**Background**

Club and league pilots race small quadcopters through gates, flying by live video from the nose. We want a ready-to-fly FPV racing quadcopter for pilots who crash often and repair at the track.

**Goals**

- Size class: 210 mm between diagonally opposite motors.
- Flying mass with battery: 520 g.
- Thrust: 8 N from each of the four rotors.
- The pilot can set the camera by hand from level to at least 25 degrees up, and it stays set at full thrust.
- Propellers, motors and motor controllers can be changed at the track with hand tools, without opening the body.
- The set-up port can be reached with the battery fitted.
- Lights at front and rear.

**Constraints**

- Volume: 5,000 a year.
- Without propellers and aerials, the craft fits a 210 mm square compartment.
- Battery: four-cell lithium polymer, 14.8 V, 1,300 mAh, 40C, 71 x 35 x 29 mm, with an XT60 plug and a five-way JST-XH balance plug.
- Motors stand on the standard foot of four M3 screws on 16 x 19 mm.
- Control at 2.4 GHz, video at 5.8 GHz and 25 mW through an SMA socket, set-up by micro-USB B.
- Control aerials hold their angle in a 30 m/s airstream and survive a tumble.
- Outdoor use in dry weather, on grass and tarmac.
- The maker has machining, sheet cutting, plastics moulding, metal forming, finishing and electronics assembly, in house or close by, and the usual catalogue suppliers. Carbon-fibre laminate is not among its stocked materials.

**Design reasoning**

**What 8 N a rotor asks**

Four rotors give 32 N. At the target mass the craft weighs 0.52 kg x 9.81 = 5.1 N, so thrust is 6.3 times weight, and everything on board feels 32 / 0.52 = 62 m/s². Hover needs 1.3 N a rotor.

**1. Rotors in a square, with 128 mm propellers**

A plus layout puts two motors on the centreline, 210 mm apart. With 16.7 mm of guard beyond each it is 243 mm long and misses the compartment. An X layout puts the motors at ±74.5 mm, 149 mm apart.

Six-inch propellers (152 mm) would overlap at that spacing. Blades reaching 63.9 mm leave 21.3 mm between neighbouring tips. They also leave only 10.6 mm each side of the centreline abreast of the motors, so nose and tail are narrow at blade height, and the side plates rise over the discs towards their ends.

**2. Motor and current**

- The disc is π x 0.0639² = 0.0128 m². Air passes at √(8 / (2 x 1.2 x 0.0128)) = 16 m/s, which is 129 W ideal and about 215 W at an assumed 60 % efficiency.
- At 27,000 rpm that is 0.076 N m.
- A 2,500 rpm/V motor gives 3.8 mN m an ampere, so it needs 20 A, the controller's peak. There is no torque margin.
- After 5 s the controller falls back to 13 A, or about 5.2 N. Four times 13 A is 52 A, the pack's continuous rating (1.3 Ah x 40).

The motor is an outrunner with a bought 22 x 5 mm stator. Two MR83ZZ bearings sit 7.5 mm apart between centres. Thrust pulls the shaft's clip against the lower bearing, which bears on a shoulder, so the press fit does not carry it. Clockwise rotors have left-hand propeller threads, so running tightens both hands.

**3. One plate carries the four arms**

Separate arms are cheaper to replace, but each adds a joint at the point of greatest bending. A single 3 mm plate of aluminium 7075-T6 has none. Phenolic laminate is less than a fifth as stiff and would bend over five times as far. Pockets 2.1 mm deep from below leave a 0.9 mm skin and take out mass. At 8 N a rear motor should rise about 0.4 mm, an estimate still to be tested.

Side plates and battery deck are 1.5 mm of the same alloy. The belly, hatch, middle, back and plug-retaining plates carry less and are phenolic, which is lighter and does not conduct.

**4. Pack on top, boards below**

A pack slung underneath needs feet longer than its 29 mm and takes every bad landing. On top, it lies between side plates 41 mm apart, which leaves 3 mm a side for the 1.2 mm strap. A foam pad covers the deck under it.

The main board lies in a 16 mm bay between bottom and middle plates. The flight controller sits in a tray above, plugged straight down into it, and its USB socket faces a window in the right side plate.

**5. Controllers on the arms**

A four-in-one controller in the bay would be compact, but one failure would mean opening the body. Each controller stands on 4 mm posts on its arm, sleeved and in the propeller's air. Undo four screws and three plugs, and it draws outward from its socket on the main board. Eight header pins share 20 A, 2.5 A each against a rating of 3 A if they share evenly, which the burst test has to show.

**6. Camera tilt**

A friction clamp slips with vibration, and a servo adds mass. Two notched cheeks turn on shoulder screws, and two tongues of the moulded bulkhead click into them every 10 degrees. Each tongue, sprung 0.25 mm, presses with about 3 x 6,000 x 0.73 x 0.25 / 13.6³ = 1.3 N. Two of them at 7.8 mm hold about 20 N mm when new; creep and moulding tolerance eat into the 0.25 mm. The 12 g camera, centred about 12 mm ahead, asks 0.012 x 62 x 12 = 9 N mm at full thrust.

**7. Aerials clear of the metal**

Two whips stand out from the side plates on hinges that fold aft in a crash. Drag on 90 x 3 mm at 30 m/s is about 0.16 N, or 9 N mm at the hinge. A squeezed O-ring should hold about 30 N mm. The video antenna stands on a stem that snaps into the tail clamp.

**8. Power and leads**

The XT60 stands upright in the tail clamp. Its 14 AWG leads run through the tail support to the main board, which has fuses, 100 A in all, against a short. There is no switch: pulling the plug is the stop. That puts a hand among turning propellers, so the flight controller must also be set to stop the motors at a switch on the pilot's transmitter or a lost signal, and to keep them locked at plug-in and during USB set-up. A buzzer warns of a low pack, because a cut-off would drop the craft. The aerial leads pass the side plates through hollow pegs on the whip forks.

**Making, at 5,000 a year**

- Bottom plate: milled, tapped, tumbled and anodised. Pocket corners have a 2.6 mm radius for the cutter.
- Side plates, deck and skid: laser-cut. The first three are then countersunk.
- Phenolic plates: routed.
- Arch and nose bracket: milled from aluminium 6061-T6.
- Motor bases and bells, 20,000 each: bearing seats and fits turned in one chucking, then milled.
- Structural mouldings: PA6-GF30. Guards with feet: PA6. Fairing, covers, tray, headlight bezel and tail bar housing: ABS. Lenses: PC. Most deep walls have draft, and notch flanks lean 3 degrees where mould halves shut on each other.
- Bought: stators, magnets, bearings, camera, receiver, video transmitter, connectors, pack and screws.

**Assembly**

1. Build and balance the motors, then screw them with their guards to the arms from below.
2. Fit posts, video transmitter and main board, with the XT60 already soldered on its leads.
3. Add belly plate, arch, side covers and tail support, then the middle plate with its tray, receiver and flight controller.
4. Plug in the speed controllers from outside, then build the nose.
5. Join side plates, deck, bulkhead and tail clamp as a cage. Lower it over the XT60 and slide the retainer in.
6. Fit camera, fairing, whips, tail bar, video antenna and hatch.
7. Fit propellers and pack last.

The hatch opens on the two plugs under the main board.

**Check against the brief**

- 210 mm diagonal: met, 210.7 mm.
- 210 mm square: met, 182 mm wide and 186 mm long over the chin screw.
- 520 g: missed. The estimate is 585 g, to be weighed; the aluminium plates are one cause. Thrust is then 5.6 times weight. To lose 65 g, the aluminium plates, about 100 g, have to be worked out again in carbon-fibre laminate, which at 1.55 instead of 2.8 g/cm³ saves about 45 g; the other 20 g must come off the mouldings and phenolic plates, which a new estimate has to show. The laminate must be bought in and costs more: is that acceptable?
- 8 N a rotor: to be tested, as the motor is at its peak there and holds it for 5 s. If it falls short, motor and controller must grow.
- Camera tilt: range met, 0 to 30 degrees. Holding at full thrust is to be tested, with aged tongues too.
- Track repairs: met for propellers, motors and, with the pack off, rear controllers. Each front controller has two screws under the bulkhead and camera, with about 29 mm above their heads. They need a short or angled driver, which is to be tested.
- Set-up port with battery fitted: met for reach, through the side plate's window below the pack. A plug grip wider than the tray's 8.6 mm notch stops 1.5 mm short of the socket, so common cables are to be tried, and the notch enlarged if they do not seat.
- Lights: a headlight in front, tail and signal lights behind. Brightness is to be tested.
- Battery, motor foot and sockets: met. Bursts of 80 A exceed the XT60's 60 A rating, so its heating is to be tested. The 52 A pack needs its maker's rating for such bursts, and the speed controllers, which measure the current, have to be set to space them, with at most 13 A a motor in between, so that pack and plug cool, at intervals which the test sets.
- Radio bands and video power: met by the bought modules.
- Aerials at 30 m/s and in a tumble: to be tested.
- Dry weather: met without seals. Open motors can pick up grit, which may jam the 0.27 mm gap under the magnets: landings on grass and tarmac are to be tested.
- 5,000 a year: the processes above suit it, but their machine hours have to be worked out.

Still open: a broken arm costs the whole bottom plate, and changing that takes the body apart. The arms' crash strength has to be worked out and drop-tested. Is such a repair acceptable, or must the arms be separate? The arms should ring at 105 to 115 Hz, or 6,300 to 6,900 rpm. That is below the hover speed of about 11,400 rpm at 585 g but is crossed when throttling down, so the shake at the gyro has to be measured and the arms stiffened if it is upset.

The model that follows does not yet have the lighter build, which holds up its release and waits for your answer on the laminate. The test of the bursts, the pack maker's rating for them and your answer on the arms hold it up too.

design.py (build123d, millimetres) builds the pieces and their assembly, and ends with product, the parts list, where each made piece names the folder of its shop programs. Its other words: bodies: what moves as one, the first standing still; joins: how the copies of a body hold; joints: a tree, each at 0 in the pose drawn; holds_by: the pair that keeps a setting, or hand, or load; stops: copies that meet at the end of a range; followers: pushed along until they touch; cables: drawn only; order: each copy with the way it comes from, and how far; show: about six seconds of the product at work; in_place: wound, tied or threaded where it sits; limbs: a latch, tab or flap that bends as part of its piece; yearly: how many are made in a year; spec: the ratings, loads, sizes and flows of such a product; drives: what moves each axis; balances: it walks, flies, swims or balances. Part 1 of 3:

FILE: design.py
"""210 mm FPV racing quadcopter. The nose points to -y, and +x is the craft's left side."""

import functools
import math

from build123d import *


MOTOR_XY = 74.5
PLATE_Z, PLATE_T = 23.5, 3
PLATE_TOP = PLATE_Z + PLATE_T
SHEET = 1.5
BELLY_Z = PLATE_Z - SHEET
MID_Z, MID_T = 42.5, 2
MID_TOP = MID_Z + MID_T
DECK_Z = 60
DECK_TOP = DECK_Z + SHEET
SIDE_X = 20.5
DRAFT, MOULDED_PLAY = 0.7, 0.2
SHUT_OFF = 3  # the lean of the flanks of notches and slots, where the mould's halves shut on each other
M2, M2_TAP, M2_CLEAR, M3, M3_TAP, M3_CLEAR = 2, 1.6, 2.2, 3, 2.5, 3.2
PILOT, SINK_D = 1.6, 3.8
TAB_SLOT, TAB_PLAY, RELIEF_R = 1.7, 1.5, 0.9
INSERT_D = 3  # heat-set M2 inserts carry the machine threads in nylon
PAD_R, PAD_FROM, PAD_TO, SHAFT_HOLE = 15, -24, 150, 8
NOSE_EDGE = [(7, -76, 1.6), (7, -82, 0.5), (9, -82, 1), (13.5, -79, 1)]
WAIST = [(22.5, -32, 8), (25.5, 13, 10)]
TAIL_Y = 54.5
POCKET_DEPTH, POCKET_R, PAD_HOLE_R, PAD_HOLE_D = 2.1, 2.6, 9, 6.5
ARM_POCKETS = [[(20.5, 35), (31.5, 26.5), (52.5, 41), (43.5, 56.5), (33, 48), (22, 46)], [(60.5, 44.5), (80.5, 58.5), (73.5, 61.5), (64.5, 64.5), (60.5, 72.5), (49.5, 62.5)],
               [(18.5, -46.5), (45.5, -49), (43, -71.5), (15.5, -70)], [(52.5, -49.5), (60.5, -50.8), (79, -58), (73.5, -61.5), (64.5, -64.5), (61, -72.3), (50, -72.3)],
               [(14, -18), (20.5, -18), (21.5, 5), (14, 5)]]
BODY_POCKETS = [[(8, -71), (10.5, -48)], [(12, -43), (17.5, -37), (17.5, -27)], [(21, 20.5), (22.5, 25), (10, 43.5)]]
DECK_WINDOWS, DECK_WINDOW_W = [(-23, -3), (3, 31)], 19  # under the pad
LEAD_WINDOW_Y, LEAD_WINDOW = 33, (17, 13)  # the XT60 passes, on its leads
HATCH_Y, HATCH_W, HATCH_L, HATCH_OPENING = -3, 28, 46, (15, 40)  # it uncovers the plugs under the main board
HATCH_SCREWS = [(x, HATCH_Y + y) for x in (11, -11) for y in (9, -9)]
SKID_SCREW, ARCH_FOOT, ARCH_SCREW = (9.7, -75), (20.7, -39), (9, -28.3)
COVER_SCREWS = [(20.8, 9), (18.1, -22)]
SUPPORT_FOOT, SUPPORT_MID, SUPPORT_DECK = (10.8, 50), (6, 44.2), (8.1, 49.7)
BAR_SCREW = (20, 50.5)
TRAY_SCREWS = [(0, -15), (0, 16)]
VIDEO_SCREW = (5.5, 47)
SIDE_OUTLINE = [(59, 86.3, 1.5), (20.5, 86.3, 6), (5, 80.3, 15), (-49.3, 74.9, 1.5), (-49.3, 62.6, 1.5), (-25, 59.8, 4), (-11, MID_TOP, 1), (28.5, MID_TOP, 1), (36, 66.3, 5), (59, 77.6, 1.5)]
SIDE_WINDOWS = [[(16.8, 69.3, 1), (13, 75.8, 1), (-33, 71.4, 1), (-35.8, 69.2, 1), (-30, 64.7, 2), (-10, 66.2, 1), (-9.5, 57, 2), (-5, 50.4, 1), (11.5, 50.4, 1), (14.7, 54.8, 1), (10, 60.5, 2), (10, 68.8, 1)],
                [(46.5, 81, 1), (21.3, 81, 1), (21.3, 72.5, 2), (24, 69, 1), (33, 71, 3), (46.5, 76.8, 1)]]
SIDE_TABS = [(13.2, 5), (1.2, 6)]
DECK_TABS, DECK_TAB = (18.7, -14.7), 5
TRAY_SIDE_SCREWS = [(14, 47.3), (-7.5, 47.3), (-18.6, 56.4)]
BULKHEAD_SCREW, BULKHEAD_TAB, CLAMP_SCREW, CLAMP_TAB = (-46.2, 72.3), (-46.2, 66.5), (56, 83.4), (55.5, 79.8)
SIDE_SCREWS = [*TRAY_SIDE_SCREWS, BULKHEAD_SCREW, CLAMP_SCREW]
LUG_L = 3.5

# ---- Motor, 2205 outrunner with 12 teeth and 14 poles; heights from the face that stands on the arm
CORNERS = [(1, -1), (-1, -1), (-1, 1), (1, 1)]  # front left, front right, rear right, rear left
BLADE_ANGLES = [47.5, 123, 65, 122]
MOTOR_HOLES = [(8, 45), (9.5, 135), (8, 225), (9.5, 315)]  # the standard 16 x 19 M3 foot
BASE_D, BASE_T, BASE_SHOULDER, TUBE_D, TUBE_TOP, TUBE_BORE = 27.4, 3.2, 12, 10, 10.5, 7
VENT_W, VENT_FROM, VENT_TO, VENT_DEPTH = 5.6, 6.6, 11.6, 2.1
BEARING_BORE, BEARING_D, BEARING_W, BEARING_SEAT, LEAD_IN = 3, 8, 3, 7.99, 0.3  # MR83ZZ
BALL_D, BALL_AT = 1.6, (2.7, BEARING_W / 2)
STATOR_Z, STATOR_D, STATOR_H, TEETH, TOOTH_W, COIL_W = 4.5, 22, 5, 12, 2, 3.4
POLES, MAGNET_T, MAGNET_W = 14, 1.7, 3.3
COMB_H, COMB_GAP = 1.2, MAGNET_W + 0.06  # teeth under the bell's spigot space the magnets
RING_D, RING_BORE, RING_Z, RING_H = 27.8, 26, 3.7, 6.8
RING_TOP = RING_Z + RING_H
SPIGOT_D, SPIGOT_H, SPIGOT_BORE, BELL_UNDER, BELL_TOP, COLLAR_D, COLLAR_TOP = 25.98, 1, 24.4, 11.7, 13.3, 9, 15.7
SPOKES, SPOKE_W, WINDOW_R, SET_SCREW_Z = 8, 2.3, 12.1, 14.1
SEAT_D, PRESS, JOURNAL_D, SHAFT_END, SHAFT_TOP = 5, 0.02, 2.99, -1.8, 24.6  # the ground journal slides through the bearings' inner rings
SHOULDER_D, SHOULDER_H, FLANGE_D = 4, 0.4, 7  # the propeller clamps the bell on the flange
RELIEF_Z, RELIEF_D, RELIEF_L, PROP_PITCH = 15.6, 3.9, 1.3, 0.8  # M5 propeller thread
SHIM_T, CLIP_T, CLIP_GROOVE_D, CLIP_GROOVE_W = 0.2, 0.6, 2.3, 0.65  # DIN 6799

# ---- Propeller, 128 mm; a row is radius, leading edge (y, z), trailing edge (y, z) and thickness
HUB_D, HUB_H, HUB_WAIST = 10, 13.6, 5.2
HUB_NUT_D, HUB_NUT_L, HUB_CORE, HUB_CORE_D = 6.4, 9, 11, 4.2  # a moulded-in brass nut carries the thread
BLADE = [(3, 3.2, 7.2, -3.2, 2.4, 5), (6, 3.5, 7.4, -3.9, 2.3, 3.5), (9, 4, 7.4, -4.8, 2.2, 2.9), (15, 5, 7.4, -7.1, 2.1, 2.3), (21, 5.7, 7.4, -8.8, 2.2, 2), (27, 6.2, 7.4, -9.7, 2.5, 1.8), (33, 6.4, 7.4, -10, 2.9, 1.7),
         (39, 6.4, 7.4, -9.7, 3.4, 1.6), (45, 6.3, 7.3, -9, 3.9, 1.5), (51, 6.1, 7.2, -8, 4.5, 1.4), (57, 5.7, 7.1, -6.6, 5.1, 1.3), (63.7, 4.4, 6.9, -4.6, 5.8, 1.2)]
BLADE_EDGE, CAMBER = 0.5, 0.04  # blunt edges, so that the mould fills

# ---- Motor guard; x points outward along the diagonal
GUARD_R, GUARD_WALL, GUARD_TOP, GUARD_END, GUARD_FLOOR = 15.2, 1.5, 36.3, 5.7, 2.4  # the floor keeps the screws' tips 1 off the windings
FOOT_W, FOOT_RIB_X, FOOT_RIB_TOP = 5.5, 17.7, 31
FOOT_NOTCH = [(4.6, 0), (2.8, 15.8), (-0.8, 15.8), (-3, 0)]
FOOT = [(FOOT_RIB_X, 23), (FOOT_RIB_X, 11, 24), (7.8, 0, 1), (*FOOT_NOTCH[0], 0.6), (*FOOT_NOTCH[1], 0.6), (*FOOT_NOTCH[2], 0.6), (*FOOT_NOTCH[3], 0.6), (-6.4, 0, 1), (-14.4, 10, 24), (-14.4, 23)]
FOOT_WINDOW_TOP = PLATE_Z - GUARD_FLOOR - 0.2
FOOT_WINDOW = [(14.7, FOOT_WINDOW_TOP, 1), (14.3, 12, 14), (6.6, 3.2, 1.5), (4.5, 17.5, 1.2), (-2.5, 17.5, 1.2), (-4.9, 3, 1.5), (-11.3, 11.5, 14), (-11.6, FOOT_WINDOW_TOP, 1)]
GROOVE_R, GROOVE_PITCH = 0.45, 1.5

# ---- Speed controllers; x runs outward from the root posts
ESC_ROOTS = [((12.5, -57), -7), ((21.5, 31), 31.5)]
ESC_POST, ESC_T, ESC_ROOT_Y, ESC_EAR = 4, 1, 11.3, (35.5, 7)
ESC_Z = PLATE_TOP + ESC_POST
ESC_OUTLINE = [(-2.7, 13.9, 2.5), (2.7, 13.9, 2.5), (4, 9.5, 1), (38.5, 9.5, 1.5)]
HEADER_PITCH, HEADER_PINS, PIN_D, PIN_HOLE, PIN_L = 2, 9, 0.5, 0.8, 3.4  # 2 mm strips; the right-angle pair lets a controller draw out along its arm
HEADER_FACE, HEADER_BASE, HEADER_BEND, STRIP_L = -2.5, 1.5, 1.3, 4.5
RATED_AMPS, PEAK_AMPS = 13, 20
PHASE_X, PHASE_PITCH, PHASE_HOLE, SOCKET_END, PLUG_L = 32, 3.1, 1.7, 39.5, 4.5
SLEEVE_FROM, SLEEVE_TO = 4.8, 29

# ---- Other boards
MAIN_Z, MAIN_T = ESC_Z + ESC_T + 2 * HEADER_PITCH, 1.2
MAIN_OUTLINE = [(8.5, -69.5, 1.5), (9.5, -46, 2), (14.5, -41.5, 2), (14.5, 13, 2), (22.3, 20.6, 1.5), (11.4, 38.5, 1.5)]
MAIN_POSTS = [(11, -23.5), (11, 13)]
FC_Y, FC_Z, FC_T, FC_SIZE, FC_PITCH = 2, 52.3, 1.2, 36, 30.5  # the standard 30.5 mm square
USB_Y, PORT_Y = 0, 10.2
PACK_VOLTS, WIRE_PITCH, LEAD_HOLE = 14.8, 1.25, 3.3
SOCKET_H, MATED_H = 4.2, 5.7  # Molex PicoBlade
BATTERY_PAD_Y, CAMERA_PADS, LAMP_PADS, BAR_PADS = 31, (9.3, -37), (0, -67), (0, 36.3)
VIDEO_PADS, OVERLAY_PADS, RECEIVER_X, RECEIVER_Y = (0, 14), (0, -20), -6.5, -9
STACK_AT = (11.5, -3)  # the flight controller plugs straight down into the main board
STACK = ["PULSE_2", "PULSE_1", "+5V", "SERIAL", "BUZZER", "GND", "VSENSE", "TAIL", "LEFT", "RIGHT", "PULSE_3", "PULSE_4"]
BAR_LEAD = ["RIGHT", "LEFT", "TAIL", "GND", "+5V"]
TRAY_FRONT, TRAY_REAR, TRAY_TOP, TRAY_NOTCH_W, WALL = -21, 22, 58.6, 18, 1.5

# ---- Side cover, arch and spine
COVER_OUTSIDE = [(20.5, -33.8), (24.9, 20.5), (12.4, 40.9)]
COVER_INSIDE = [(11.1, 40.1), (23.4, 20.1), (19, -33.8)]
COVER_NOTCH_Y, COVER_NOTCH_Z, BOSS_D = 17.5, MAIN_Z + 0.3, 4.4
COVER_NOTCH_FOOT = COVER_NOTCH_Y - (COVER_NOTCH_Z - PLATE_TOP) * math.tan(math.radians(SHUT_OFF))
RIM_W, RIM_H = 0.9, 0.3  # a raised rim frames the cover's panel
COVER_PANEL = [(-32.9, PLATE_TOP + RIM_W, 0.5), (COVER_NOTCH_FOOT - RIM_W, PLATE_TOP + RIM_W, 0.5), (COVER_NOTCH_Y - RIM_W, COVER_NOTCH_Z + RIM_W, 2.4), (39.5, COVER_NOTCH_Z + RIM_W, 0.5),
               (39.5, MID_Z - RIM_W, 0.5), (-24.9, MID_Z - RIM_W, 0.5), (-32.9, 29.7, 1)]
ARCH_IN, ARCH_OUT, ARCH_FLANGE, ARCH_FLANGE_H, ARCH_BAR = 16, 18.5, 23.2, 3.5, 2.8
ARCH_SIDE = [(-25.6, MID_Z), (-31, MID_Z), (-31, 38.8, 2), (-35, 34.5, 2), (-43, 34.5, 0.5), (-43, PLATE_TOP), (-34.4, PLATE_TOP), (-34, 30.5, 2), (-25.6, 39.3)]
CORE_X, CORE_TOP, CORE_ARM, CORE_REAR, SEAM_Y, CORE_FLANGE, CORE_FOOT = 6.2, 53, 48.6, -70.5, -61, 3.5, 13
SPINE_SIDE = [(-31.2, 42), (-33.5, 42), (SEAM_Y + MOULDED_PLAY, 49.4), (SEAM_Y + MOULDED_PLAY, 57.6), (-49, 57.6), (-31.2, 55.5)]
SPINE_POCKETS = [[(-32.4, 53, 0.5), (-32.4, 43.3, 0.5), (-40, 45.2, 0.5)], [(-33.4, 54.5, 0.5), (-41.7, 45.9, 0.5), (-48.3, 56.2, 0.5)], [(-50, 56.4, 0.5), (-43.6, 46.1, 0.5), (-59.6, 50.4, 0.5), (-59.6, 56.4, 0.5)]]
SPINE_FOOT = 3.2

# ---- Nose bracket and headlight; the lamp's plane has y up its face and z outward
LAMP_LEAN, LAMP_L, LAMP_W, BEZEL_T, BEZEL_TOP, LAMP_DEPTH = 17, 42, 13.4, 1.2, -2, 5.7
LAMP = Plane((0, -92.2, 48.5), x_dir=(1, 0, 0), z_dir=(0, -math.cos(math.radians(LAMP_LEAN)), -math.sin(math.radians(LAMP_LEAN))))
LENS_Y, LENS_L, LENS_W, LAMP_POCKET, LAMP_LEAD_Y = -22, 34, 8.6, 3.3, -8
LAMP_BOARD_T, LAMP_WIRE_D = 1, 3
LAMP_RELIEF_D, LAMP_RELIEF = 7, 1.2  # under the bezel, a relief takes the vestige of the lens's gate
BRACKET_TOP, BRACKET_FACE, BRACKET_SCREWS, BRACKET_SUNK, CHIN_Z, SKID_T = 57.6, -87.8, (-64.8, -75), 0.6, 55.2, 3

# ---- Fairing; its x runs from the top tip to the chin and its z is the mould's pull. A row is x, half width and crown
FAIRING = Plane((0, -37.6, 102.4), x_dir=(0, -math.cos(math.radians(43.2)), -math.sin(math.radians(43.2))), z_dir=(0, -math.sin(math.radians(43.2)), math.cos(math.radians(43.2))))
FAIRING_ROWS = [(-6, 6, -5.6), (0, 8.8, 0), (6, 12.4, 5.4), (12, 16, 10.4), (18, 18.7, 14.8), (24, 20.3, 18.6), (30, 20.5, 21.6), (36, 19.9, 23.6), (42, 18.7, 24), (48, 17.2, 22.8),
                (54, 15.5, 20.1), (60, 13.9, 16), (66, 12.5, 10.9), (72, 11.4, 5), (78, 10.6, -2.2)]
FAIRING_RIM = [(-20, -0.5), (2.5, -0.5, 12), (17.3, 6.1, 30), (26.5, 9.6, 8), (38.8, 4.7, 3), (48.6, 4.4, 30), (61.4, 5, 4), (72, -0.5, 4), (100, -0.5)]
FAIRING_WALL, FAIRING_BASE, FAIRING_FULL = 1.2, -10, 2.5
WINDOW_FROM, WINDOW_TO, WINDOW_W, BORDER_W, BORDER_DEPTH = 30.8, 70.2, 18.4, 1.1, 0.35
WINDOW_LAND = [(43, 21.5), (52, 17.1, 30), (63.4, 7, 6), (69, 6.5, 2), (72, 8)]  # x, z: a land blunts the window's edge where the flanks are steep
CROWN_Y, CROWN_UNDER, CROWN_SEAT, CHIN_SEAT = -46.2, 100.4, 102, -93.3

# ---- Camera and its mount
PIVOT_Y, PIVOT_Z, TILT = -57.5, 76.5, 30
BULKHEAD_REAR, BULKHEAD_FRONT, BULKHEAD_LOW, BULKHEAD_TOP = -43.5, -49, 63, 95
BACK_SCREW = (7, 90)
LUG_X, CHEEK_R, CHEEK_T, CHEEK_BOSS, CHEEK_ARM, CHEEK_PAD, STOP_R, STOP_D = 16.3, 8.3, 1.5, 2.7, 7.8, 3, 5.2, 1.6
CLICK, NOTCHES, NOTCH_DEPTH, ARC_SLOT_R, ARC_SLOT_W = 10, 13, 0.5, 6.2, 1.2  # the tilt clicks in steps of 10 degrees
PAWL_ROOT, PAWL_TIP, PAWL_H, PAWL_NOSE, PAWL_SET, SLIT = 3.5, 17.9, 2.6, 0.35, 0.25, 1  # two tongues of the bulkhead's wall press into the notches; they are drawn unbent
PIVOT_D, PIVOT_L, SPARE_HOLE_Z = 3, 1.6, 82.5  # the pivot screws seat on their shoulders
CAMERA_W, CAMERA_H, CAMERA_BACK, CAMERA_TAP, LENS_FRONT = 28, 29, 3, 6, 31.5

# ---- Tail
XT60_Y, XT60_Z, XT60_W, XT60_T, XT60_H, XT60_PITCH, SHRINK_L = 58, 71.4, 15.5, 8.1, 16, 7.2, 11  # Amass XT60
XT60_NOSE, XT60_GRIP, CLAMP_LIP, CLAMP_ROOF = 7.5, 8, 0.6, 1.5
CLAMP_LOW, CLAMP_WING, CLAMP_TOP, CLAMP_POST = 79, 86, XT60_Z + XT60_H + CLAMP_LIP, (12.4, 57)
CLAMP_WINGS = [(SIDE_X, 52.3), (SIDE_X, 59.3), (10.5, 61.5, 7), (9.3, 73.5, 5), (5, 79.5, 4)]
CLAMP_CROWN = [(10.3, 52.4, 1), (10.3, 63, 5), (9, 73.4, 5), (4.9, 79.2, 4)]
CLAMP_FLAT = [(8.7, 53.1, 1), (8.7, 62.9, 3.4), (7.47, 72.8, 3.4), (4.07, 77.6, 2.4)]
SUPPORT_IN, SUPPORT_OUT, SUPPORT_BLOCK, SUPPORT_PART, SUPPORT_PILOT = 8.6, 10.3, 13, 50, 6
BAR_X, BAR_LOW, BAR_TOP, BAR_NOTCH, BAR_DEPTH, BAR_WALL, BAR_TAB = 28, 16.5, 29.5, 26.2, 6.6, 1.2, 3
BAR_BOARD_Y, BAR_BOARD_T, BAR_LENS_Y, BAR_BOSS, BAR_BOSS_HOLE, BAR_LEAD_X, BAR_LEAD_Z, BAR_LEAD_W = 2, 1, 5.1, (17, 23.8), 3.7, 7.5, 23, 6.5
LENS_GATE_X, GATE_ROOM_W, GATE_ROOM = 8, 3.6, 0.25  # a relief in the housing's lower wall takes the vestige of the lens's gate
SMA_Z, MAST_Y, MAST_LEAN, MAST_D, CAP_Z, CAP_D = 31, 69, 2.5, 3.5, 93, 34.6  # SMA, 1/4-36
CUP_DEPTH, FERRULE_L, MAST_SLOT, SMA_D, SMA_PITCH = 9, 6, 4.7, 6.35, 0.706
THROAT, FINGER_FROM, FINGER_TO, FINGER_T, BARB_H = 2.9, 0.5, 5, 1.1, 2  # two fingers under the clamp's roof snap behind the stem
MAST = Pos(0, MAST_Y, SMA_Z) * Rot(-MAST_LEAN, 0, 0)

# ---- Whips; the fork's x runs outward from the side plate
WHIP_Y, WHIP_X, WHIP_Z, WHIP_RISE, WHIP_FOLD, RIGHT_WHIP_FOLDED = 29, 29.1, 72.6, 43.5, 90, 42
FORK_W, FORK_GAP, JAW_T, TAPPED_JAW, FORK_SCREW_Z, FORK_POCKET_TOP = 6, 5, 2, 4, 57, 63.3
CORD_D, CORD_GAP = 2, 1.45  # a squeezed O-ring brakes the hinge with 30 N mm, three times the air's drag at 30 m/s
AERIAL_Z, AERIAL_HOLE, AERIAL_DEPTH, BUSH_D = 67.2, 1.8, 3.8, 3.5  # the fork's hollow peg lines the aerial's hole in the side plate
WHIP_D, WHIP_BORE, WHIP_L, WHIP_SEAT, SOCKET_L = 3, 1.6, 90, 8.5, 12.5

# ---- Battery: four cells, 1300 mAh
PACK_W, PACK_L, PACK_H, PACK_Y, PAD_T, STRAP_W, STRAP_T = 35, 71, 29, 6.5, 1, 20, 1.2
PACK_Z = DECK_TOP + PAD_T
PAD_OUTLINE = [(-14, -29, 2), (14, -29, 2), (17, -25.7, 2), (17, 34, 2), (11.7, 42, 2), (-11.7, 42, 2), (-17, 34, 2), (-17, -25.7, 2)]  # it covers the deck under the whole pack

UP = (Align.CENTER, Align.CENTER, Align.MIN)
DOWN = (Align.CENTER, Align.CENTER, Align.MAX)
FLIP = Rot(180, 0, 0)


# ================================================================ sketches
def polar(r, degrees, centre=(0, 0)):
    return centre[0] + r * math.cos(math.radians(degrees)), centre[1] + r * math.sin(math.radians(degrees))


def pair(*points):
    """Each point and its mirror image in x."""
    return [(side * p[0], *p[1:]) for p in points for side in (1, -1)]


def whole(half):
    """A full outline from its half on +x."""
    return [*half, *((-p[0], *p[1:]) for p in reversed(half))]


def outline(corners, plane=Plane.XY):
    """A sketch through corners (x, y) or (x, y, radius)."""
    clockwise = sum(a[0] * b[1] - a[1] * b[0] for a, b in zip(corners, [*corners[1:], corners[0]])) < 0
    corners = corners[::-1] if clockwise else corners
    points, runs = [Vector(*c[:2]) for c in corners], []
    for k, (p, corner) in enumerate(zip(points, corners)):
        a, b = (points[k - 1] - p).normalized(), (points[(k + 1) % len(points)] - p).normalized()
        half, r = math.acos(max(-1, min(1, a.dot(b)))) / 2, corner[2] if len(corner) > 2 else 0
        runs.append((p + a * r / math.tan(half), p + (a + b).normalized() * r * (1 / math.sin(half) - 1), p + b * r / math.tan(half)) if r else (p,))
    with BuildSketch(plane) as sketch:
        with BuildLine():
            for run, following in zip(runs, runs[1:] + runs[:1]):
                if len(run) == 3:
                    ThreePointArc(*run)
                if (following[0] - run[-1]).length > 1e-5:
                    Line(run[-1], following[0])
        make_face()
    return sketch.sketch


def patch(x0, x1, y0, y1, plane=Plane.XY, r=0):
    return outline([(x0, y0, r), (x1, y0, r), (x1, y1, r), (x0, y1, r)], plane)


def discs(points, d, plane=Plane.XY):
    with BuildSketch(plane) as sketch:
        with Locations(*points):
            Circle(d / 2)
    return sketch.sketch


def stadium(length, width, at=(0, 0), angle=0, plane=Plane.XY):
    with BuildSketch(plane) as sketch:
        with Locations(at):
            SlotOverall(length, width, rotation=angle)
    return sketch.sketch


def level(z):
    return Plane.XY.offset(z)


def across(y):
    """The plane of x and z at y; it faces forward."""
    return Plane.XZ.offset(-y)


def beside(x):
    """The plane of y and z at x; it faces +x."""
    return Plane.YZ.offset(x)


def turned(profile):
    """A half section (radius, z) for revolve."""
    return outline(profile, Plane.XZ)


def motor_place(corner):
    return Pos(corner[0] * MOTOR_XY, corner[1] * MOTOR_XY, PLATE_TOP) * Rot(0, 0, math.degrees(math.atan2(corner[1], corner[0])))


def esc_place(corner):
    (x, y), angle = ESC_ROOTS[corner[1] > 0]
    return Pos(corner[0] * x, y, ESC_Z) * Rot(0, 0, angle if corner[0] > 0 else 180 - angle)


def at(place, x=0, y=0, z=0):
    """A point of a placed frame, in the craft's frame."""
    return tuple(round(v, 4) for v in (place * Pos(x, y, z)).position)


def way(place, x, y, z):
    return tuple(round(a - b, 4) for a, b in zip(at(place, x, y, z), at(place)))


ESC_ROOT_HOLES = [(0, ESC_ROOT_Y), (0, -ESC_ROOT_Y)]
ESC_EAR_HOLES = [ESC_EAR, (ESC_EAR[0], -ESC_EAR[1])]
CONTACTS = [((k - (HEADER_PINS - 1) / 2) * HEADER_PITCH, row) for k in range(HEADER_PINS) for row in (0, 1)]  # row 0 is the lower
HEADER_HOLES = [(HEADER_FACE + HEADER_BASE + HEADER_BEND + row * HEADER_PITCH, y) for y, row in CONTACTS]
STRIP_HOLES = [(HEADER_FACE - STRIP_L - HEADER_BEND - (1 - row) * HEADER_PITCH, y) for y, row in CONTACTS]
PHASE_HOLES = [(PHASE_X, k * PHASE_PITCH) for k in (-1, 0, 1)]
FC_HOLES = [(x * FC_PITCH / 2, FC_Y + y * FC_PITCH / 2) for x, y in CORNERS]
STACK_W, STACK_L = 2 * HEADER_PITCH, len(STACK) / 2 * HEADER_PITCH
STACK_HOLES = [(STACK_AT[0] + (k % 2 - 0.5) * HEADER_PITCH, STACK_AT[1] + (k // 2 + 0.5) * HEADER_PITCH - STACK_L / 2) for k in range(len(STACK))]
BATTERY_PADS = pair((XT60_PITCH / 2, BATTERY_PAD_Y))
PLATE_THREADS = [*(at(esc_place(c), *p)[:2] for c in CORNERS for p in ESC_ROOT_HOLES + ESC_EAR_HOLES), *pair(*MAIN_POSTS, BAR_SCREW, VIDEO_SCREW), *HATCH_SCREWS]
BELLY_HOLES = pair(SKID_SCREW, ARCH_FOOT, *COVER_SCREWS)


# ================================================================ plates
def motor_pad(sign):
    """The corners of an arm's round end, in order along +y."""
    centre, quarter = (MOTOR_XY, sign * MOTOR_XY), (PAD_TO - PAD_FROM) / 4
    reach = PAD_R / math.cos(math.radians(quarter))
    flank = polar(13, sign * (PAD_FROM - 90), polar(PAD_R, sign * PAD_FROM, centre))
    heel = polar(9 + sign, sign * (PAD_TO + 90), polar(PAD_R, sign * PAD_TO, centre))
    return [(*flank, 3), *((*polar(reach, sign * a, centre), PAD_R) for a in (PAD_FROM + quarter, PAD_TO - quarter)), (*heel, 4)][::sign]


def plate_pockets():
    shapes = [*([(side * x, y) for x, y in pocket] for pocket in ARM_POCKETS for side in (1, -1)), *map(whole, BODY_POCKETS)]
    return [outline([(*corner, POCKET_R) for corner in shape]) for shape in shapes]


def make_bottom_plate():
    half = [*NOSE_EDGE, (15, -75.3, 2), *motor_pad(-1), (61, -48, 10), (29, -42.5, 8), *WAIST, (31, 21, 10), *motor_pad(1), (33, TAIL_Y, 6)]
    with BuildPart() as part:
        extrude(outline(whole(half)), PLATE_T)
        with BuildSketch():
            with Locations((0, HATCH_Y)):
                RectangleRounded(*HATCH_OPENING, 3)
            with Locations(*(at(motor_place(c))[:2] for c in CORNERS)):
                Circle(SHAFT_HOLE / 2)
            with Locations(*(at(motor_place(c), *polar(*h))[:2] for c in CORNERS for h in MOTOR_HOLES)):
                Circle(M3_CLEAR / 2)
            with Locations(*BELLY_HOLES, *pair(SUPPORT_FOOT)):
                Circle(M2_CLEAR / 2)
            with Locations(*(at(motor_place(c), *polar(PAD_HOLE_R, 90 * k))[:2] for c in CORNERS for k in range(4))):
                Circle(PAD_HOLE_D / 2)
            with Locations(*PLATE_THREADS):
                Circle(M2 / 2)
        extrude(amount=PLATE_T, mode=Mode.SUBTRACT)
        for pocket in plate_pockets():
            extrude(pocket, POCKET_DEPTH, mode=Mode.SUBTRACT)
    return part.part


def make_belly_plate():
    with BuildPart() as part:
        extrude(outline(whole([*NOSE_EDGE, (15, -75.3, 2), (15, -52, 5), (25, -42, 3), *WAIST, (25.8, 19, 2), (19, 26, 3)])), SHEET)
        with BuildSketch():
            with Locations((0, HATCH_Y)):
                RectangleRounded(HATCH_W + 0.4, HATCH_L + 0.4, 3.2)
            with Locations(*BELLY_HOLES):
                Circle(M2_CLEAR / 2)
        extrude(amount=SHEET, mode=Mode.SUBTRACT)
    return part.part


def make_hatch():
    with BuildPart() as part:
        extrude(patch(-HATCH_W / 2, HATCH_W / 2, HATCH_Y - HATCH_L / 2, HATCH_Y + HATCH_L / 2, r=3), SHEET)
        extrude(discs(HATCH_SCREWS, M2_CLEAR), SHEET, mode=Mode.SUBTRACT)
    return part.part


def make_middle_plate():
    with BuildPart() as part:
        extrude(outline(whole([(20.9, -31, 1.5), (25.1, 20.6, 3), (12.2, 41.6, 2), (10, 42.6, 1.5), (10, 47, 1)])), MID_T)
        with BuildSketch():
            for y, length in SIDE_TABS:
                with Locations(*pair((SIDE_X + SHEET / 2, y))):
                    SlotOverall(length + TAB_PLAY, TAB_SLOT, rotation=90)
            with Locations((0, LEAD_WINDOW_Y)):
                RectangleRounded(*LEAD_WINDOW, 3)
            with Locations(STACK_AT):
                RectangleRounded(STACK_W + 1.5, STACK_L + 1.5, 1)
            with Locations(*pair(ARCH_SCREW), *TRAY_SCREWS):
                Circle(M2_CLEAR / 2)
        extrude(amount=MID_T, mode=Mode.SUBTRACT)
        with Locations(*pair((*SUPPORT_MID, MID_T))):
            CounterSinkHole(M2_CLEAR / 2, SINK_D / 2, counter_sink_angle=90)
    return part.part


def side_plate(outer):
    """x is the craft's y and y its z; outer is the height of the face that looks outward."""
    with BuildPart() as part:
        with BuildSketch():
            add(outline(SIDE_OUTLINE))
            for y, length in SIDE_TABS:
                with Locations((y, MID_TOP)):
                    Rectangle(length, 2 * MID_T - 0.2)
                with Locations(*((y + side * (length / 2 + RELIEF_R), MID_TOP) for side in (1, -1))):
                    Circle(RELIEF_R, mode=Mode.SUBTRACT)
            for window in SIDE_WINDOWS:
                add(outline(window), mode=Mode.SUBTRACT)
            with Locations(*((y, DECK_Z + SHEET / 2) for y in DECK_TABS)):
                SlotOverall(DECK_TAB + TAB_PLAY, TAB_SLOT, mode=Mode.SUBTRACT)
            with Locations(Pos(*BULKHEAD_TAB) * Rot(0, 0, 90), Pos(*CLAMP_TAB)):
                SlotOverall(LUG_L + 0.3, TAB_SLOT, mode=Mode.SUBTRACT)
            with Locations((WHIP_Y, FORK_SCREW_Z)):
                Circle(M2_CLEAR / 2, mode=Mode.SUBTRACT)
            with Locations((WHIP_Y, AERIAL_Z)):
                Circle((BUSH_D + MOULDED_PLAY) / 2, mode=Mode.SUBTRACT)
        extrude(amount=SHEET)
        with Locations(*(Pos(*p, outer) * Rot(0 if outer else 180, 0, 0) for p in SIDE_SCREWS)):
            CounterSinkHole(M2_CLEAR / 2, SINK_D / 2, counter_sink_angle=90)
    return part.part


def make_left_side_plate():
    return side_plate(SHEET)


def make_right_side_plate():
    return side_plate(0)


def make_battery_deck():
    strap, notch = STRAP_W / 2 + 0.3, PACK_W / 2
    with BuildPart() as part:
        with BuildSketch():
            add(outline(whole([(14, -29, 2), (SIDE_X, -22, 2), (SIDE_X, -strap), (notch, -strap, 1), (notch, strap, 1), (SIDE_X, strap), (SIDE_X, 24.5, 1), (17, 26, 1.5), (17, 34, 2), (11, 43, 3), (11, 53, 1.5)])))
            with Locations(*pair(*((SIDE_X, y) for y in DECK_TABS))):
                Rectangle(2 * SHEET, DECK_TAB)
            with Locations(*pair(*((SIDE_X, y + side * (DECK_TAB / 2 + RELIEF_R)) for y in DECK_TABS for side in (1, -1)))):
                Circle(RELIEF_R, mode=Mode.SUBTRACT)
            for front, rear in DECK_WINDOWS:
                add(patch(-DECK_WINDOW_W / 2, DECK_WINDOW_W / 2, front, rear, r=3), mode=Mode.SUBTRACT)
        extrude(amount=SHEET)
        with Locations(*pair((*SUPPORT_DECK, SHEET))):
            CounterSinkHole(M2_CLEAR / 2, SINK_D / 2, counter_sink_angle=90)
    return part.part


def make_back_plate():
    with BuildPart() as part:
        extrude(outline(whole([(SIDE_X - 0.1, BULKHEAD_LOW, 1), (SIDE_X - 0.1, BULKHEAD_TOP, 5)])), SHEET)
        with Locations(*(Pos(*p) * FLIP for p in pair(BACK_SCREW))):  # the pack meets a flat face in a crash
            CounterSinkHole(M2_CLEAR / 2, SINK_D / 2, counter_sink_angle=90)
        extrude(stadium(20, 8, (0, PIVOT_Z)), SHEET, mode=Mode.SUBTRACT)
    return part.part


def make_plug_retainer():
    """A fork, which slides round the soldered leads from behind."""
    mouth, front = XT60_PITCH / 2 + 2.6, XT60_Y - 5
    with BuildPart() as part:
        extrude(outline(whole([(mouth, XT60_Y + 2.6, 2.6), (mouth, front, 0.8), (15.3, front, 2.5), (15.3, XT60_Y + 5.2, 2.5)])), SHEET)
        extrude(discs(pair(CLAMP_POST), M2_CLEAR), SHEET, mode=Mode.SUBTRACT)
    return part.part


def make_battery_pad():
    with BuildPart() as part:
        extrude(outline(PAD_OUTLINE), PAD_T)
    return part.part


# ================================================================ motor
BASE_PROFILE = [(BEARING_SEAT / 2 + LEAD_IN, 0), (BASE_D / 2 - 0.3, 0), (BASE_D / 2, 0.3), (BASE_D / 2, BASE_T - 0.6), (BASE_D / 2 - 0.6, BASE_T), (BASE_SHOULDER / 2, BASE_T), (BASE_SHOULDER / 2, STATOR_Z),
                (TUBE_D / 2 - 0.02, STATOR_Z), (TUBE_D / 2 - 0.02, TUBE_TOP - 0.3), (TUBE_D / 2 - 0.3, TUBE_TOP), (BEARING_SEAT / 2 + LEAD_IN, TUBE_TOP)]
BASE_BORE = [(BEARING_SEAT / 2, TUBE_TOP - LEAD_IN), (BEARING_SEAT / 2, TUBE_TOP - BEARING_W), (TUBE_BORE / 2, TUBE_TOP - BEARING_W), (TUBE_BORE / 2, BEARING_W), (BEARING_SEAT / 2, BEARING_W), (BEARING_SEAT / 2, LEAD_IN)]
BELL_OUTSIDE = [(RING_D / 2, RING_TOP), (RING_D / 2, RING_TOP + 0.6), (RING_D / 2 - 0.5, RING_TOP + 0.7), (11.4, BELL_TOP - 0.2), (COLLAR_D / 2, BELL_TOP), (COLLAR_D / 2, COLLAR_TOP - 0.2), (COLLAR_D / 2 - 0.2, COLLAR_TOP)]
COMB_Z = RING_TOP - SPIGOT_H - COMB_H
BELL_INSIDE = [(10.4, BELL_UNDER), (SPIGOT_BORE / 2, RING_TOP), (SPIGOT_BORE / 2, COMB_Z)]
CLIP_Z = -SHIM_T - CLIP_T
SHAFT_PROFILE = [(JOURNAL_D / 2 - 0.3, SHAFT_END), (JOURNAL_D / 2, SHAFT_END + 0.3), (JOURNAL_D / 2, TUBE_TOP), (SHOULDER_D / 2, TUBE_TOP), (SHOULDER_D / 2, TUBE_TOP + SHOULDER_H),
                 (FLANGE_D / 2, TUBE_TOP + SHOULDER_H), (FLANGE_D / 2, BELL_UNDER), ((SEAT_D + PRESS) / 2, BELL_UNDER), ((SEAT_D + PRESS) / 2, RELIEF_Z - LEAD_IN), (SEAT_D / 2 - 0.1, RELIEF_Z),
                 (RELIEF_D / 2, RELIEF_Z), (RELIEF_D / 2, RELIEF_Z + RELIEF_L), (SEAT_D / 2, RELIEF_Z + RELIEF_L), (SEAT_D / 2, SHAFT_TOP - 0.5), (SEAT_D / 2 - 0.5, SHAFT_TOP)]


def base_vent():
    return patch(VENT_FROM, VENT_TO, -VENT_W / 2, VENT_W / 2, r=1.6)


def make_motor_base():
    with BuildPart() as part:
        revolve(turned([*BASE_PROFILE, *BASE_BORE]), Axis.Z)
        for k in range(4):  # vents and the way out for the leads
            extrude(Rot(0, 0, 90 * k) * base_vent(), BASE_T, mode=Mode.SUBTRACT)
            extrude(Rot(0, 0, 90 * k) * patch(VENT_TO - 2, BASE_D, -VENT_W / 2, VENT_W / 2), VENT_DEPTH, mode=Mode.SUBTRACT)
        extrude(discs([polar(*h) for h in MOTOR_HOLES], M3), BASE_T, mode=Mode.SUBTRACT)
    return part.part


def bell_window():
    half = 180 / SPOKES
    apex = (SPOKE_W / 2 / math.sin(math.radians(half)), 0)
    with BuildSketch() as sketch:
        Polygon(apex, polar(RING_D, -half, apex), polar(RING_D, half, apex), align=None)
        Circle(WINDOW_R, mode=Mode.INTERSECT)
        fillet([v for v in sketch.vertices() if abs(v.Y) > 1 or v.X < WINDOW_R / 2], 1.1)
    return sketch.sketch


def comb_gap():
    return patch(SPIGOT_BORE / 2 - 2, SPIGOT_D / 2 + 1.5, -COMB_GAP / 2, COMB_GAP / 2, r=1.3)


def make_bell():
    spigot = SPIGOT_D / 2
    with BuildPart() as part:
        revolve(turned([(SEAT_D / 2, BELL_UNDER + LEAD_IN), (SEAT_D / 2 + LEAD_IN, BELL_UNDER), *BELL_INSIDE, (spigot - 0.2, COMB_Z), (spigot, COMB_Z + 0.2), (spigot, RING_TOP), *BELL_OUTSIDE, (SEAT_D / 2, COLLAR_TOP)]), Axis.Z)
        for k in range(SPOKES):
            extrude(Pos(0, 0, RING_TOP - SPIGOT_H) * Rot(0, 0, 360 / SPOKES * k) * bell_window(), COLLAR_TOP, mode=Mode.SUBTRACT)
        for k in range(POLES):
            extrude(Pos(0, 0, COMB_Z) * Rot(0, 0, 360 / POLES * k) * comb_gap(), COMB_H, mode=Mode.SUBTRACT)
        extrude(discs([(0, SET_SCREW_Z)], M2, Plane.YZ), COLLAR_D / 2 + 0.2, mode=Mode.SUBTRACT)
    return part.part


def make_flux_ring():
    with BuildPart() as part:
        Cylinder(RING_D / 2, RING_H, align=UP)
        Cylinder(RING_BORE / 2, RING_H, align=UP, mode=Mode.SUBTRACT)
        chamfer(part.edges().group_by(Axis.Z)[-1].sort_by(SortBy.RADIUS)[0], LEAD_IN)
    return part.part


def make_shaft():
    """The right-hand and the left-hand shaft differ only in their thread."""
    with BuildPart() as part:
        revolve(turned([(0, SHAFT_END), *SHAFT_PROFILE, (0, SHAFT_TOP)]), Axis.Z)
        revolve(patch(CLIP_GROOVE_D / 2, SEAT_D, -SHIM_T - CLIP_GROOVE_W, -SHIM_T, Plane.XZ), Axis.Z, mode=Mode.SUBTRACT)
    return part.part


def make_magnet():
    outer = RING_BORE / 2 - 0.03
    with BuildPart() as part:
        revolve(patch(outer - MAGNET_T, outer, STATOR_Z, STATOR_Z + STATOR_H, Plane.XZ), Axis.Z)
        extrude(patch(0, RING_D, -MAGNET_W / 2, MAGNET_W / 2), RING_TOP, mode=Mode.INTERSECT)
    return part.part


def make_stator():
    with BuildPart() as part:
        with BuildSketch():
            Circle(STATOR_D / 2)
            Circle(STATOR_D / 2 - 0.8, mode=Mode.SUBTRACT)
            with PolarLocations(STATOR_D / 2, TEETH, 180 / TEETH):
                Rectangle(3, 1.4, mode=Mode.SUBTRACT)
            with PolarLocations(8.2, TEETH):
                Rectangle(4.8, TOOTH_W)
            Circle(6.1)
            Circle(TUBE_D / 2, mode=Mode.SUBTRACT)
        extrude(amount=STATOR_H)
    return part.part


def make_winding():
    """Twelve coils, joined by their crossover wires."""
    with BuildPart() as coil:
        extrude(patch(-COIL_W / 2, COIL_W / 2, -0.9, STATOR_H + 0.9, beside(6.4), r=1.3), 3.6)
        extrude(patch(-TOOTH_W / 2 - 0.01, TOOTH_W / 2 + 0.01, -0.01, STATOR_H + 0.01, beside(6.4)), 3.6, mode=Mode.SUBTRACT)
    with BuildPart() as part:
        with PolarLocations(0, TEETH):
            add(coil.part)
        revolve(patch(6.6, 7.4, -0.7, -0.2, Plane.XZ), Axis.Z)
    return part.part


def ring(outer, bore, height):
    with BuildPart() as part:
        Cylinder(outer / 2, height, align=UP)
        Cylinder(bore / 2, height, align=UP, mode=Mode.SUBTRACT)
    return part.part


def make_outer_ring():
    """With its shields and balls."""
    with BuildPart() as part:
        revolve(turned([(BEARING_D / 2, 0), (BEARING_D / 2, BEARING_W), (3.3, BEARING_W), (3.3, BEARING_W - 0.3), (2.25, BEARING_W - 0.3), (2.25, 0.3), (3.3, 0.3), (3.3, 0)]), Axis.Z)
        revolve(discs([BALL_AT], BALL_D, Plane.XZ), Axis.Z)
    return part.part


def make_inner_ring():
    with BuildPart() as part:
        add(ring(4.4, BEARING_BORE, BEARING_W))
        revolve(discs([BALL_AT], BALL_D + 0.02, Plane.XZ), Axis.Z, mode=Mode.SUBTRACT)
    return part.part


def make_shim():
    return ring(4.4, BEARING_BORE + 0.05, SHIM_T)


def make_clip():
    with BuildPart() as part:
        with BuildSketch():
            Circle(3)
            Circle(CLIP_GROOVE_D / 2, mode=Mode.SUBTRACT)
            Polygon((0, -0.97), (1, -0.97), (3.2, -1.6), (3.2, 1.6), (1, 0.97), (0, 0.97), align=None, mode=Mode.SUBTRACT)
        extrude(amount=CLIP_T)
    return part.part


# ================================================================ propellers and guards
def blade_section(x, lead_y, lead_z, trail_y, trail_z, thick, hand):
    chord = lead_y - trail_y

    def skin(side):
        rise = lambda t: CAMBER * chord * 4 * t * (1 - t) + side * (BLADE_EDGE + (thick - BLADE_EDGE) * math.sin(math.pi * t ** 0.65) ** 0.7 * (0 < t < 1)) / 2
        return [Vector(x, hand * (lead_y - chord * t), lead_z + (trail_z - lead_z) * t + rise(t)) for t in (0, 0.08, 0.22, 0.4, 0.6, 0.8, 1)]

    top, under = skin(1), skin(-1)
    return Face(Wire([Edge.make_spline(top), Edge.make_line(top[-1], under[-1]), Edge.make_spline(under[::-1]), Edge.make_line(under[0], top[0])]))


def hub_nut(bore):
    """Knurled, with two grooves that the plastic fills."""
    r = HUB_NUT_D / 2
    grooves = [p for z in (2, 5.8) for p in ((r, z), (r - 0.3, z), (r - 0.3, z + 1.2), (r, z + 1.2))]
    with BuildPart() as part:
        revolve(turned([(bore / 2, 0), (r, 0), *grooves, (r, HUB_NUT_L), (bore / 2, HUB_NUT_L)]), Axis.Z)
    return part.part


def make_hub_nut():
    return hub_nut(SEAT_D)


@functools.cache
def propeller(hand):
    """hand 1 turns anticlockwise, seen from above."""
    r = HUB_D / 2
    with BuildPart() as blade:
        loft([blade_section(*row, hand) for row in BLADE])
    with BuildPart() as part:
        with BuildSketch(Plane.XZ):
            with BuildLine():
                Polyline((0, HUB_H), (0, 0), (r - 0.1, 0), (r, HUB_WAIST), (r - 0.05, 8))
                Spline((r - 0.05, 8), (3.7, 11.9), (0, HUB_H), tangents=[(-0.02, 1), (-1, 0)])
            make_face()
        revolve(axis=Axis.Z)
        with PolarLocations(0, 2, 0):
            add(blade.part)
        add(hub_nut(0), mode=Mode.SUBTRACT)
        extrude(discs([(0, 0)], HUB_CORE_D, level(HUB_NUT_L)), HUB_CORE - HUB_NUT_L, taper=2, mode=Mode.SUBTRACT)
    return part.part


def make_ccw_propeller():
    return propeller(1)


def make_cw_propeller():
    return propeller(-1)


def groove(a, b, y):
    """The plane square to the line from a to b, each (x, z), at a."""
    return Plane((a[0], y, a[1]), x_dir=(0, 1, 0), z_dir=(b[0] - a[0], 0, b[1] - a[1]))

def make_guard():
    floor, outer, half = PLATE_Z - GUARD_FLOOR, GUARD_R + GUARD_WALL, FOOT_W / 2
    with BuildPart() as part:
        revolve(turned([(GUARD_R - 0.1, floor), (outer, floor), (outer, GUARD_TOP, 0.9), (GUARD_R + 0.1, GUARD_TOP), (GUARD_R - 0.1, PLATE_Z - 1)]), Axis.Z)
        extrude(outline([(GUARD_END, 0), (25, 0), (25, GUARD_TOP + 0.1), (GUARD_END, GUARD_TOP + 0.1, 2.5)], Plane.XZ), outer + 1, both=True, taper=DRAFT, mode=Mode.INTERSECT)
        extrude(discs([(0, 0)], 2 * GUARD_R, level(floor)), GUARD_FLOOR)
        extrude(outline([(-20, floor + 0.22), (0, floor), (20, floor + 0.22), (20, 0), (-20, 0)], Plane.YZ), 20, both=True, mode=Mode.SUBTRACT)  # draft
        extrude(outline(FOOT, Plane.XZ), half, both=True, taper=1)
        extrude(outline(whole([(half, PLATE_Z - 0.6), (half, FOOT_RIB_TOP, half)]), beside(GUARD_R + 0.5)), FOOT_RIB_X - GUARD_R - 0.55)
        for side in (1, -1):
            extrude(outline(FOOT_WINDOW, across(side * (half + 0.01))), side * (half + 0.01), taper=1, mode=Mode.SUBTRACT)
        for y in (-GROOVE_PITCH, 0, GROOVE_PITCH):
            for a, b, length in ((FOOT_NOTCH[0], FOOT_NOTCH[1], 15), (FOOT_NOTCH[3], FOOT_NOTCH[2], 15), (FOOT[2], FOOT[1], 7)):
                extrude(discs([(0, 0)], 2 * GROOVE_R, groove(a, b, y).offset(-0.5)), length + 0.5, mode=Mode.SUBTRACT)
        extrude(discs([polar(*h) for h in MOTOR_HOLES], M3_CLEAR, level(floor)), GUARD_FLOOR, mode=Mode.SUBTRACT)
        extrude(discs([(0, 0)], SHAFT_HOLE, level(PLATE_Z)), -0.8, mode=Mode.SUBTRACT)
    return part.part


# ================================================================ body
def cover_panel():
    """The room before the panel, inside the rim."""
    front, corner, rear = COVER_OUTSIDE
    with BuildPart() as part:
        extrude(outline(COVER_PANEL, beside(0)), 50)
        extrude(outline([(-1, front[1]), front, (*corner, 3), rear, (-1, rear[1])], level(PLATE_TOP)), MID_Z - PLATE_TOP, taper=DRAFT, mode=Mode.SUBTRACT)
    return part.part


def cover_notch():
    """The room over a rear speed controller, open to the rear."""
    with BuildPart() as part:
        extrude(outline([(COVER_NOTCH_FOOT, PLATE_TOP), (60, PLATE_TOP), (60, COVER_NOTCH_Z), (COVER_NOTCH_Y, COVER_NOTCH_Z, 1.5)], Plane.YZ), 40, both=True)
    return part.part


def side_cover():
    height = MID_Z - PLATE_TOP
    front, corner, rear = ((x + RIM_H, y) for x, y in COVER_OUTSIDE)
    with BuildPart() as part:
        extrude(outline([front, (*corner, 3), rear, COVER_INSIDE[0], (*COVER_INSIDE[1], 1.5), COVER_INSIDE[2]], level(PLATE_TOP)), height, taper=DRAFT)
        add(cover_panel(), mode=Mode.SUBTRACT)
        extrude(discs(COVER_SCREWS, BOSS_D, level(PLATE_TOP)), height / 2, taper=DRAFT)
        add(cover_notch(), mode=Mode.SUBTRACT)
        extrude(outline([(-33.7, 30), (-25, MID_Z + 0.5), (-40, MID_Z + 0.5), (-40, 30)], Plane.YZ), 30, mode=Mode.SUBTRACT)
        extrude(discs(COVER_SCREWS, PILOT + 0.06, level(PLATE_TOP)), height / 2, taper=0.55, mode=Mode.SUBTRACT)
    return part.part


def make_left_side_cover():
    return side_cover()


def make_right_side_cover():
    with BuildPart() as part:
        add(side_cover())
        mirror(about=Plane.YZ, mode=Mode.REPLACE)
    return part.part


ARCH_FRONT = whole([(ARCH_IN, MID_Z - ARCH_BAR, 2), (ARCH_IN, PLATE_TOP), (ARCH_FLANGE, PLATE_TOP), (ARCH_FLANGE, PLATE_TOP + ARCH_FLANGE_H, 0.5), (ARCH_OUT, PLATE_TOP + ARCH_FLANGE_H, 1.6), (ARCH_OUT, MID_Z, 3.5)])


def make_arch():
    with BuildPart() as part:
        extrude(outline(ARCH_SIDE, Plane.YZ), ARCH_FLANGE, both=True)
        extrude(outline(ARCH_FRONT, Plane.XZ), 50, mode=Mode.INTERSECT)
        extrude(discs(pair(ARCH_FOOT, ARCH_SCREW), M2, level(PLATE_TOP)), MID_Z, mode=Mode.SUBTRACT)
    return part.part


def on_lamp(y, z):
    """The craft's (y, z) of a point in the lamp's plane."""
    return at(LAMP.location, 0, y, z)[1:]


def lamp_back(z, gap=0):
    """The y of the bracket's rear face at height z."""
    y0, z0 = on_lamp(0, -LAMP_DEPTH - gap)
    return y0 + (z0 - z) * math.tan(math.radians(LAMP_LEAN))


BRACKET_SIDE = [(SEAM_Y, BRACKET_TOP), (BRACKET_FACE, BRACKET_TOP, 0.6), (BRACKET_FACE, 52, 2.6), on_lamp(0.6, -BEZEL_T), on_lamp(-LAMP_L, -BEZEL_T), on_lamp(-LAMP_L, -LAMP_DEPTH),
                (lamp_back(47), 47, 2.6), (-81.5, CORE_TOP, 2.6), (SEAM_Y, CORE_TOP)]


def lamp_slot(more, plane):
    return stadium(LENS_L + 2 * more, LENS_W + 2 * more, (0, LENS_Y), 90, plane)


def lamp_relief(plane):
    return discs([(0, LENS_Y + LENS_L / 2 + LAMP_RELIEF - LAMP_RELIEF_D / 2)], LAMP_RELIEF_D, plane)


def make_nose_bracket():
    with BuildPart() as part:
        extrude(outline(BRACKET_SIDE, Plane.YZ), LAMP_W / 2, both=True)
        with BuildSketch(LAMP):
            with Locations((0, -LAMP_L + LAMP_W / 2)):
                Rectangle(2 * LAMP_W, LAMP_W, align=(Align.CENTER, Align.MAX))
                Circle(LAMP_W / 2, mode=Mode.SUBTRACT)
        extrude(amount=-2 * LAMP_DEPTH, mode=Mode.SUBTRACT)
        extrude(lamp_slot(0.7, LAMP), -BEZEL_T - LAMP_POCKET, mode=Mode.SUBTRACT)
        extrude(lamp_relief(LAMP), -BEZEL_T - LAMP_POCKET, mode=Mode.SUBTRACT)
        extrude(discs([(0, LAMP_LEAD_Y)], LAMP_WIRE_D, LAMP), -LAMP_DEPTH - 1, mode=Mode.SUBTRACT)
        with Locations(*((0, y, BRACKET_TOP) for y in BRACKET_SCREWS)):
            CounterSinkHole(M2_CLEAR / 2, SINK_D / 2 + BRACKET_SUNK, BRACKET_TOP - CORE_TOP, counter_sink_angle=90)
        extrude(discs([(0, CHIN_Z)], M2, across(BRACKET_FACE)), -3.8, mode=Mode.SUBTRACT)
        extrude(discs([(0, CHIN_Z)], M2_TAP, across(BRACKET_FACE)), -4.8, mode=Mode.SUBTRACT)
    return part.part


def make_skid():
    with BuildPart() as part:
        extrude(outline(whole([(7, -76, 1.6), (7, -81.5, 0.5), (9, -81.5, 1), (13, -78.5, 1), (13, -71, 1), (9, -66, 2)])), SKID_T)
        extrude(discs(pair(SKID_SCREW), M2_CLEAR + 0.2), SKID_T, mode=Mode.SUBTRACT)
    return part.part


def make_lamp_bezel():
    with BuildPart() as part:
        extrude(outline(whole([(LAMP_W / 2, -LAMP_L, LAMP_W / 2), (LAMP_W / 2, BEZEL_TOP)])), BEZEL_T, taper=5)
        extrude(lamp_slot(0.3, level(BEZEL_T)), -BEZEL_T, taper=12, mode=Mode.SUBTRACT)
    return part.part


def make_lamp_lens():
    """Its rim stands on the board."""
    rim = LAMP_POCKET - LAMP_BOARD_T
    with BuildPart() as part:
        extrude(lamp_slot(0.55, Plane.XY), rim, taper=1)
        extrude(lamp_slot(-0.05, level(rim)), 0.5, taper=15)
        extrude(lamp_slot(-0.55, Plane.XY), rim - 1, taper=1, mode=Mode.SUBTRACT)
    return part.part


def make_lamp_board():
    with BuildPart() as part:
        extrude(lamp_slot(0.5, Plane.XY), LAMP_BOARD_T)
    return part.part


CORE_WIRE_Z, CORE_WIRE_D = 43.7, 5.5  # the headlight's plug passes


def core_chamber():
    """The room for the headlight's leads, open to the front."""
    with BuildPart() as part:
        extrude(patch(WALL - CORE_X, CORE_X - WALL, PLATE_TOP + CORE_FLANGE + 0.3, CORE_ARM + 0.3, across(-88), r=1), -88 - CORE_REAR + WALL, taper=1)
    return part.part


def core_slot():
    """It takes the spine's tongue."""
    with BuildPart() as part:
        extrude(patch(WALL - CORE_X, CORE_X - WALL, -68.6, SEAM_Y + 2, level(CORE_TOP + 0.5)), -6, taper=1)
    return part.part


def make_nose_core():
    foot = lamp_back(PLATE_TOP, MOULDED_PLAY)
    with BuildPart() as part:
        extrude(outline([(SEAM_Y, CORE_TOP), (-81.3, CORE_TOP, 2.8), (lamp_back(47, MOULDED_PLAY), 47, 2.8), (foot, PLATE_TOP), (CORE_REAR, PLATE_TOP), (CORE_REAR, CORE_ARM, 2), (SEAM_Y, CORE_ARM)], Plane.YZ), CORE_X, both=True, taper=DRAFT)
        extrude(patch(foot + 0.1, CORE_REAR - 0.6, PLATE_TOP, PLATE_TOP + CORE_FLANGE, Plane.YZ), CORE_FOOT, both=True, taper=DRAFT)
        add([core_chamber(), core_slot()], mode=Mode.SUBTRACT)
        extrude(discs([(0, CORE_WIRE_Z)], CORE_WIRE_D, across(CORE_REAR)), WALL + 1, mode=Mode.SUBTRACT)
        extrude(discs([(0, BRACKET_SCREWS[1])], PILOT, level(CORE_TOP)), -4.5, mode=Mode.SUBTRACT)
        extrude(discs(pair(SKID_SCREW), INSERT_D, level(PLATE_TOP)), CORE_FLANGE, mode=Mode.SUBTRACT)
    return part.part


def make_spine():
    with BuildPart() as part:
        extrude(outline(SPINE_SIDE, Plane.YZ), CORE_X, both=True, taper=DRAFT)
        for side in (1, -1):
            for pocket in SPINE_POCKETS:
                extrude(outline(pocket, beside(side * CORE_X)), -side * (CORE_X - 0.8), taper=1, mode=Mode.SUBTRACT)
        extrude(stadium(11, 3, (-53.2, 51.3), -16, Plane.YZ), CORE_X - 0.8, both=True, taper=6)
        extrude(stadium(6.5, 3.4, (-41, 53), 90, Plane.YZ), 2.6, both=True, taper=10)
        extrude(patch(-68.3, SEAM_Y + 0.6, CORE_ARM + 0.2, CORE_TOP, Plane.YZ), CORE_X - WALL - 0.25, both=True, taper=DRAFT)
        extrude(patch(-31.8, -25, MID_TOP, MID_TOP + SPINE_FOOT + 0.1, Plane.YZ), 12, both=True, taper=DRAFT)
        extrude(discs([(0, BRACKET_SCREWS[0])], PILOT, level(CORE_ARM)), 5, mode=Mode.SUBTRACT)
        extrude(discs(pair(ARCH_SCREW), M2_CLEAR, level(MID_TOP)), SPINE_FOOT + 1, mode=Mode.SUBTRACT)
    return part.part


def stack_block(z, more=0.0):
    x, y = STACK_AT
    return patch(x - STACK_W / 2 - more, x + STACK_W / 2 + more, y - STACK_L / 2 - more, y + STACK_L / 2 + more, level(z))


def lead_notch(width, depth, floor):
    """The room of a notch in a wall's rim. Its floor lies at the point floor, and it runs out along +y."""
    flank = [(width / 2, 0), (width / 2 + depth * math.tan(math.radians(SHUT_OFF)), depth)]
    with BuildPart() as part:
        extrude(outline(whole(flank), Plane(floor, x_dir=(1, 0, 0), z_dir=(0, -1, 0))), -20)
    return part.part


def tray_notch():
    """For the aerial leads."""
    sill = MID_TOP + WALL + 1
    return lead_notch(TRAY_NOTCH_W, TRAY_TOP - sill, (0, TRAY_REAR - WALL - 0.5, sill))
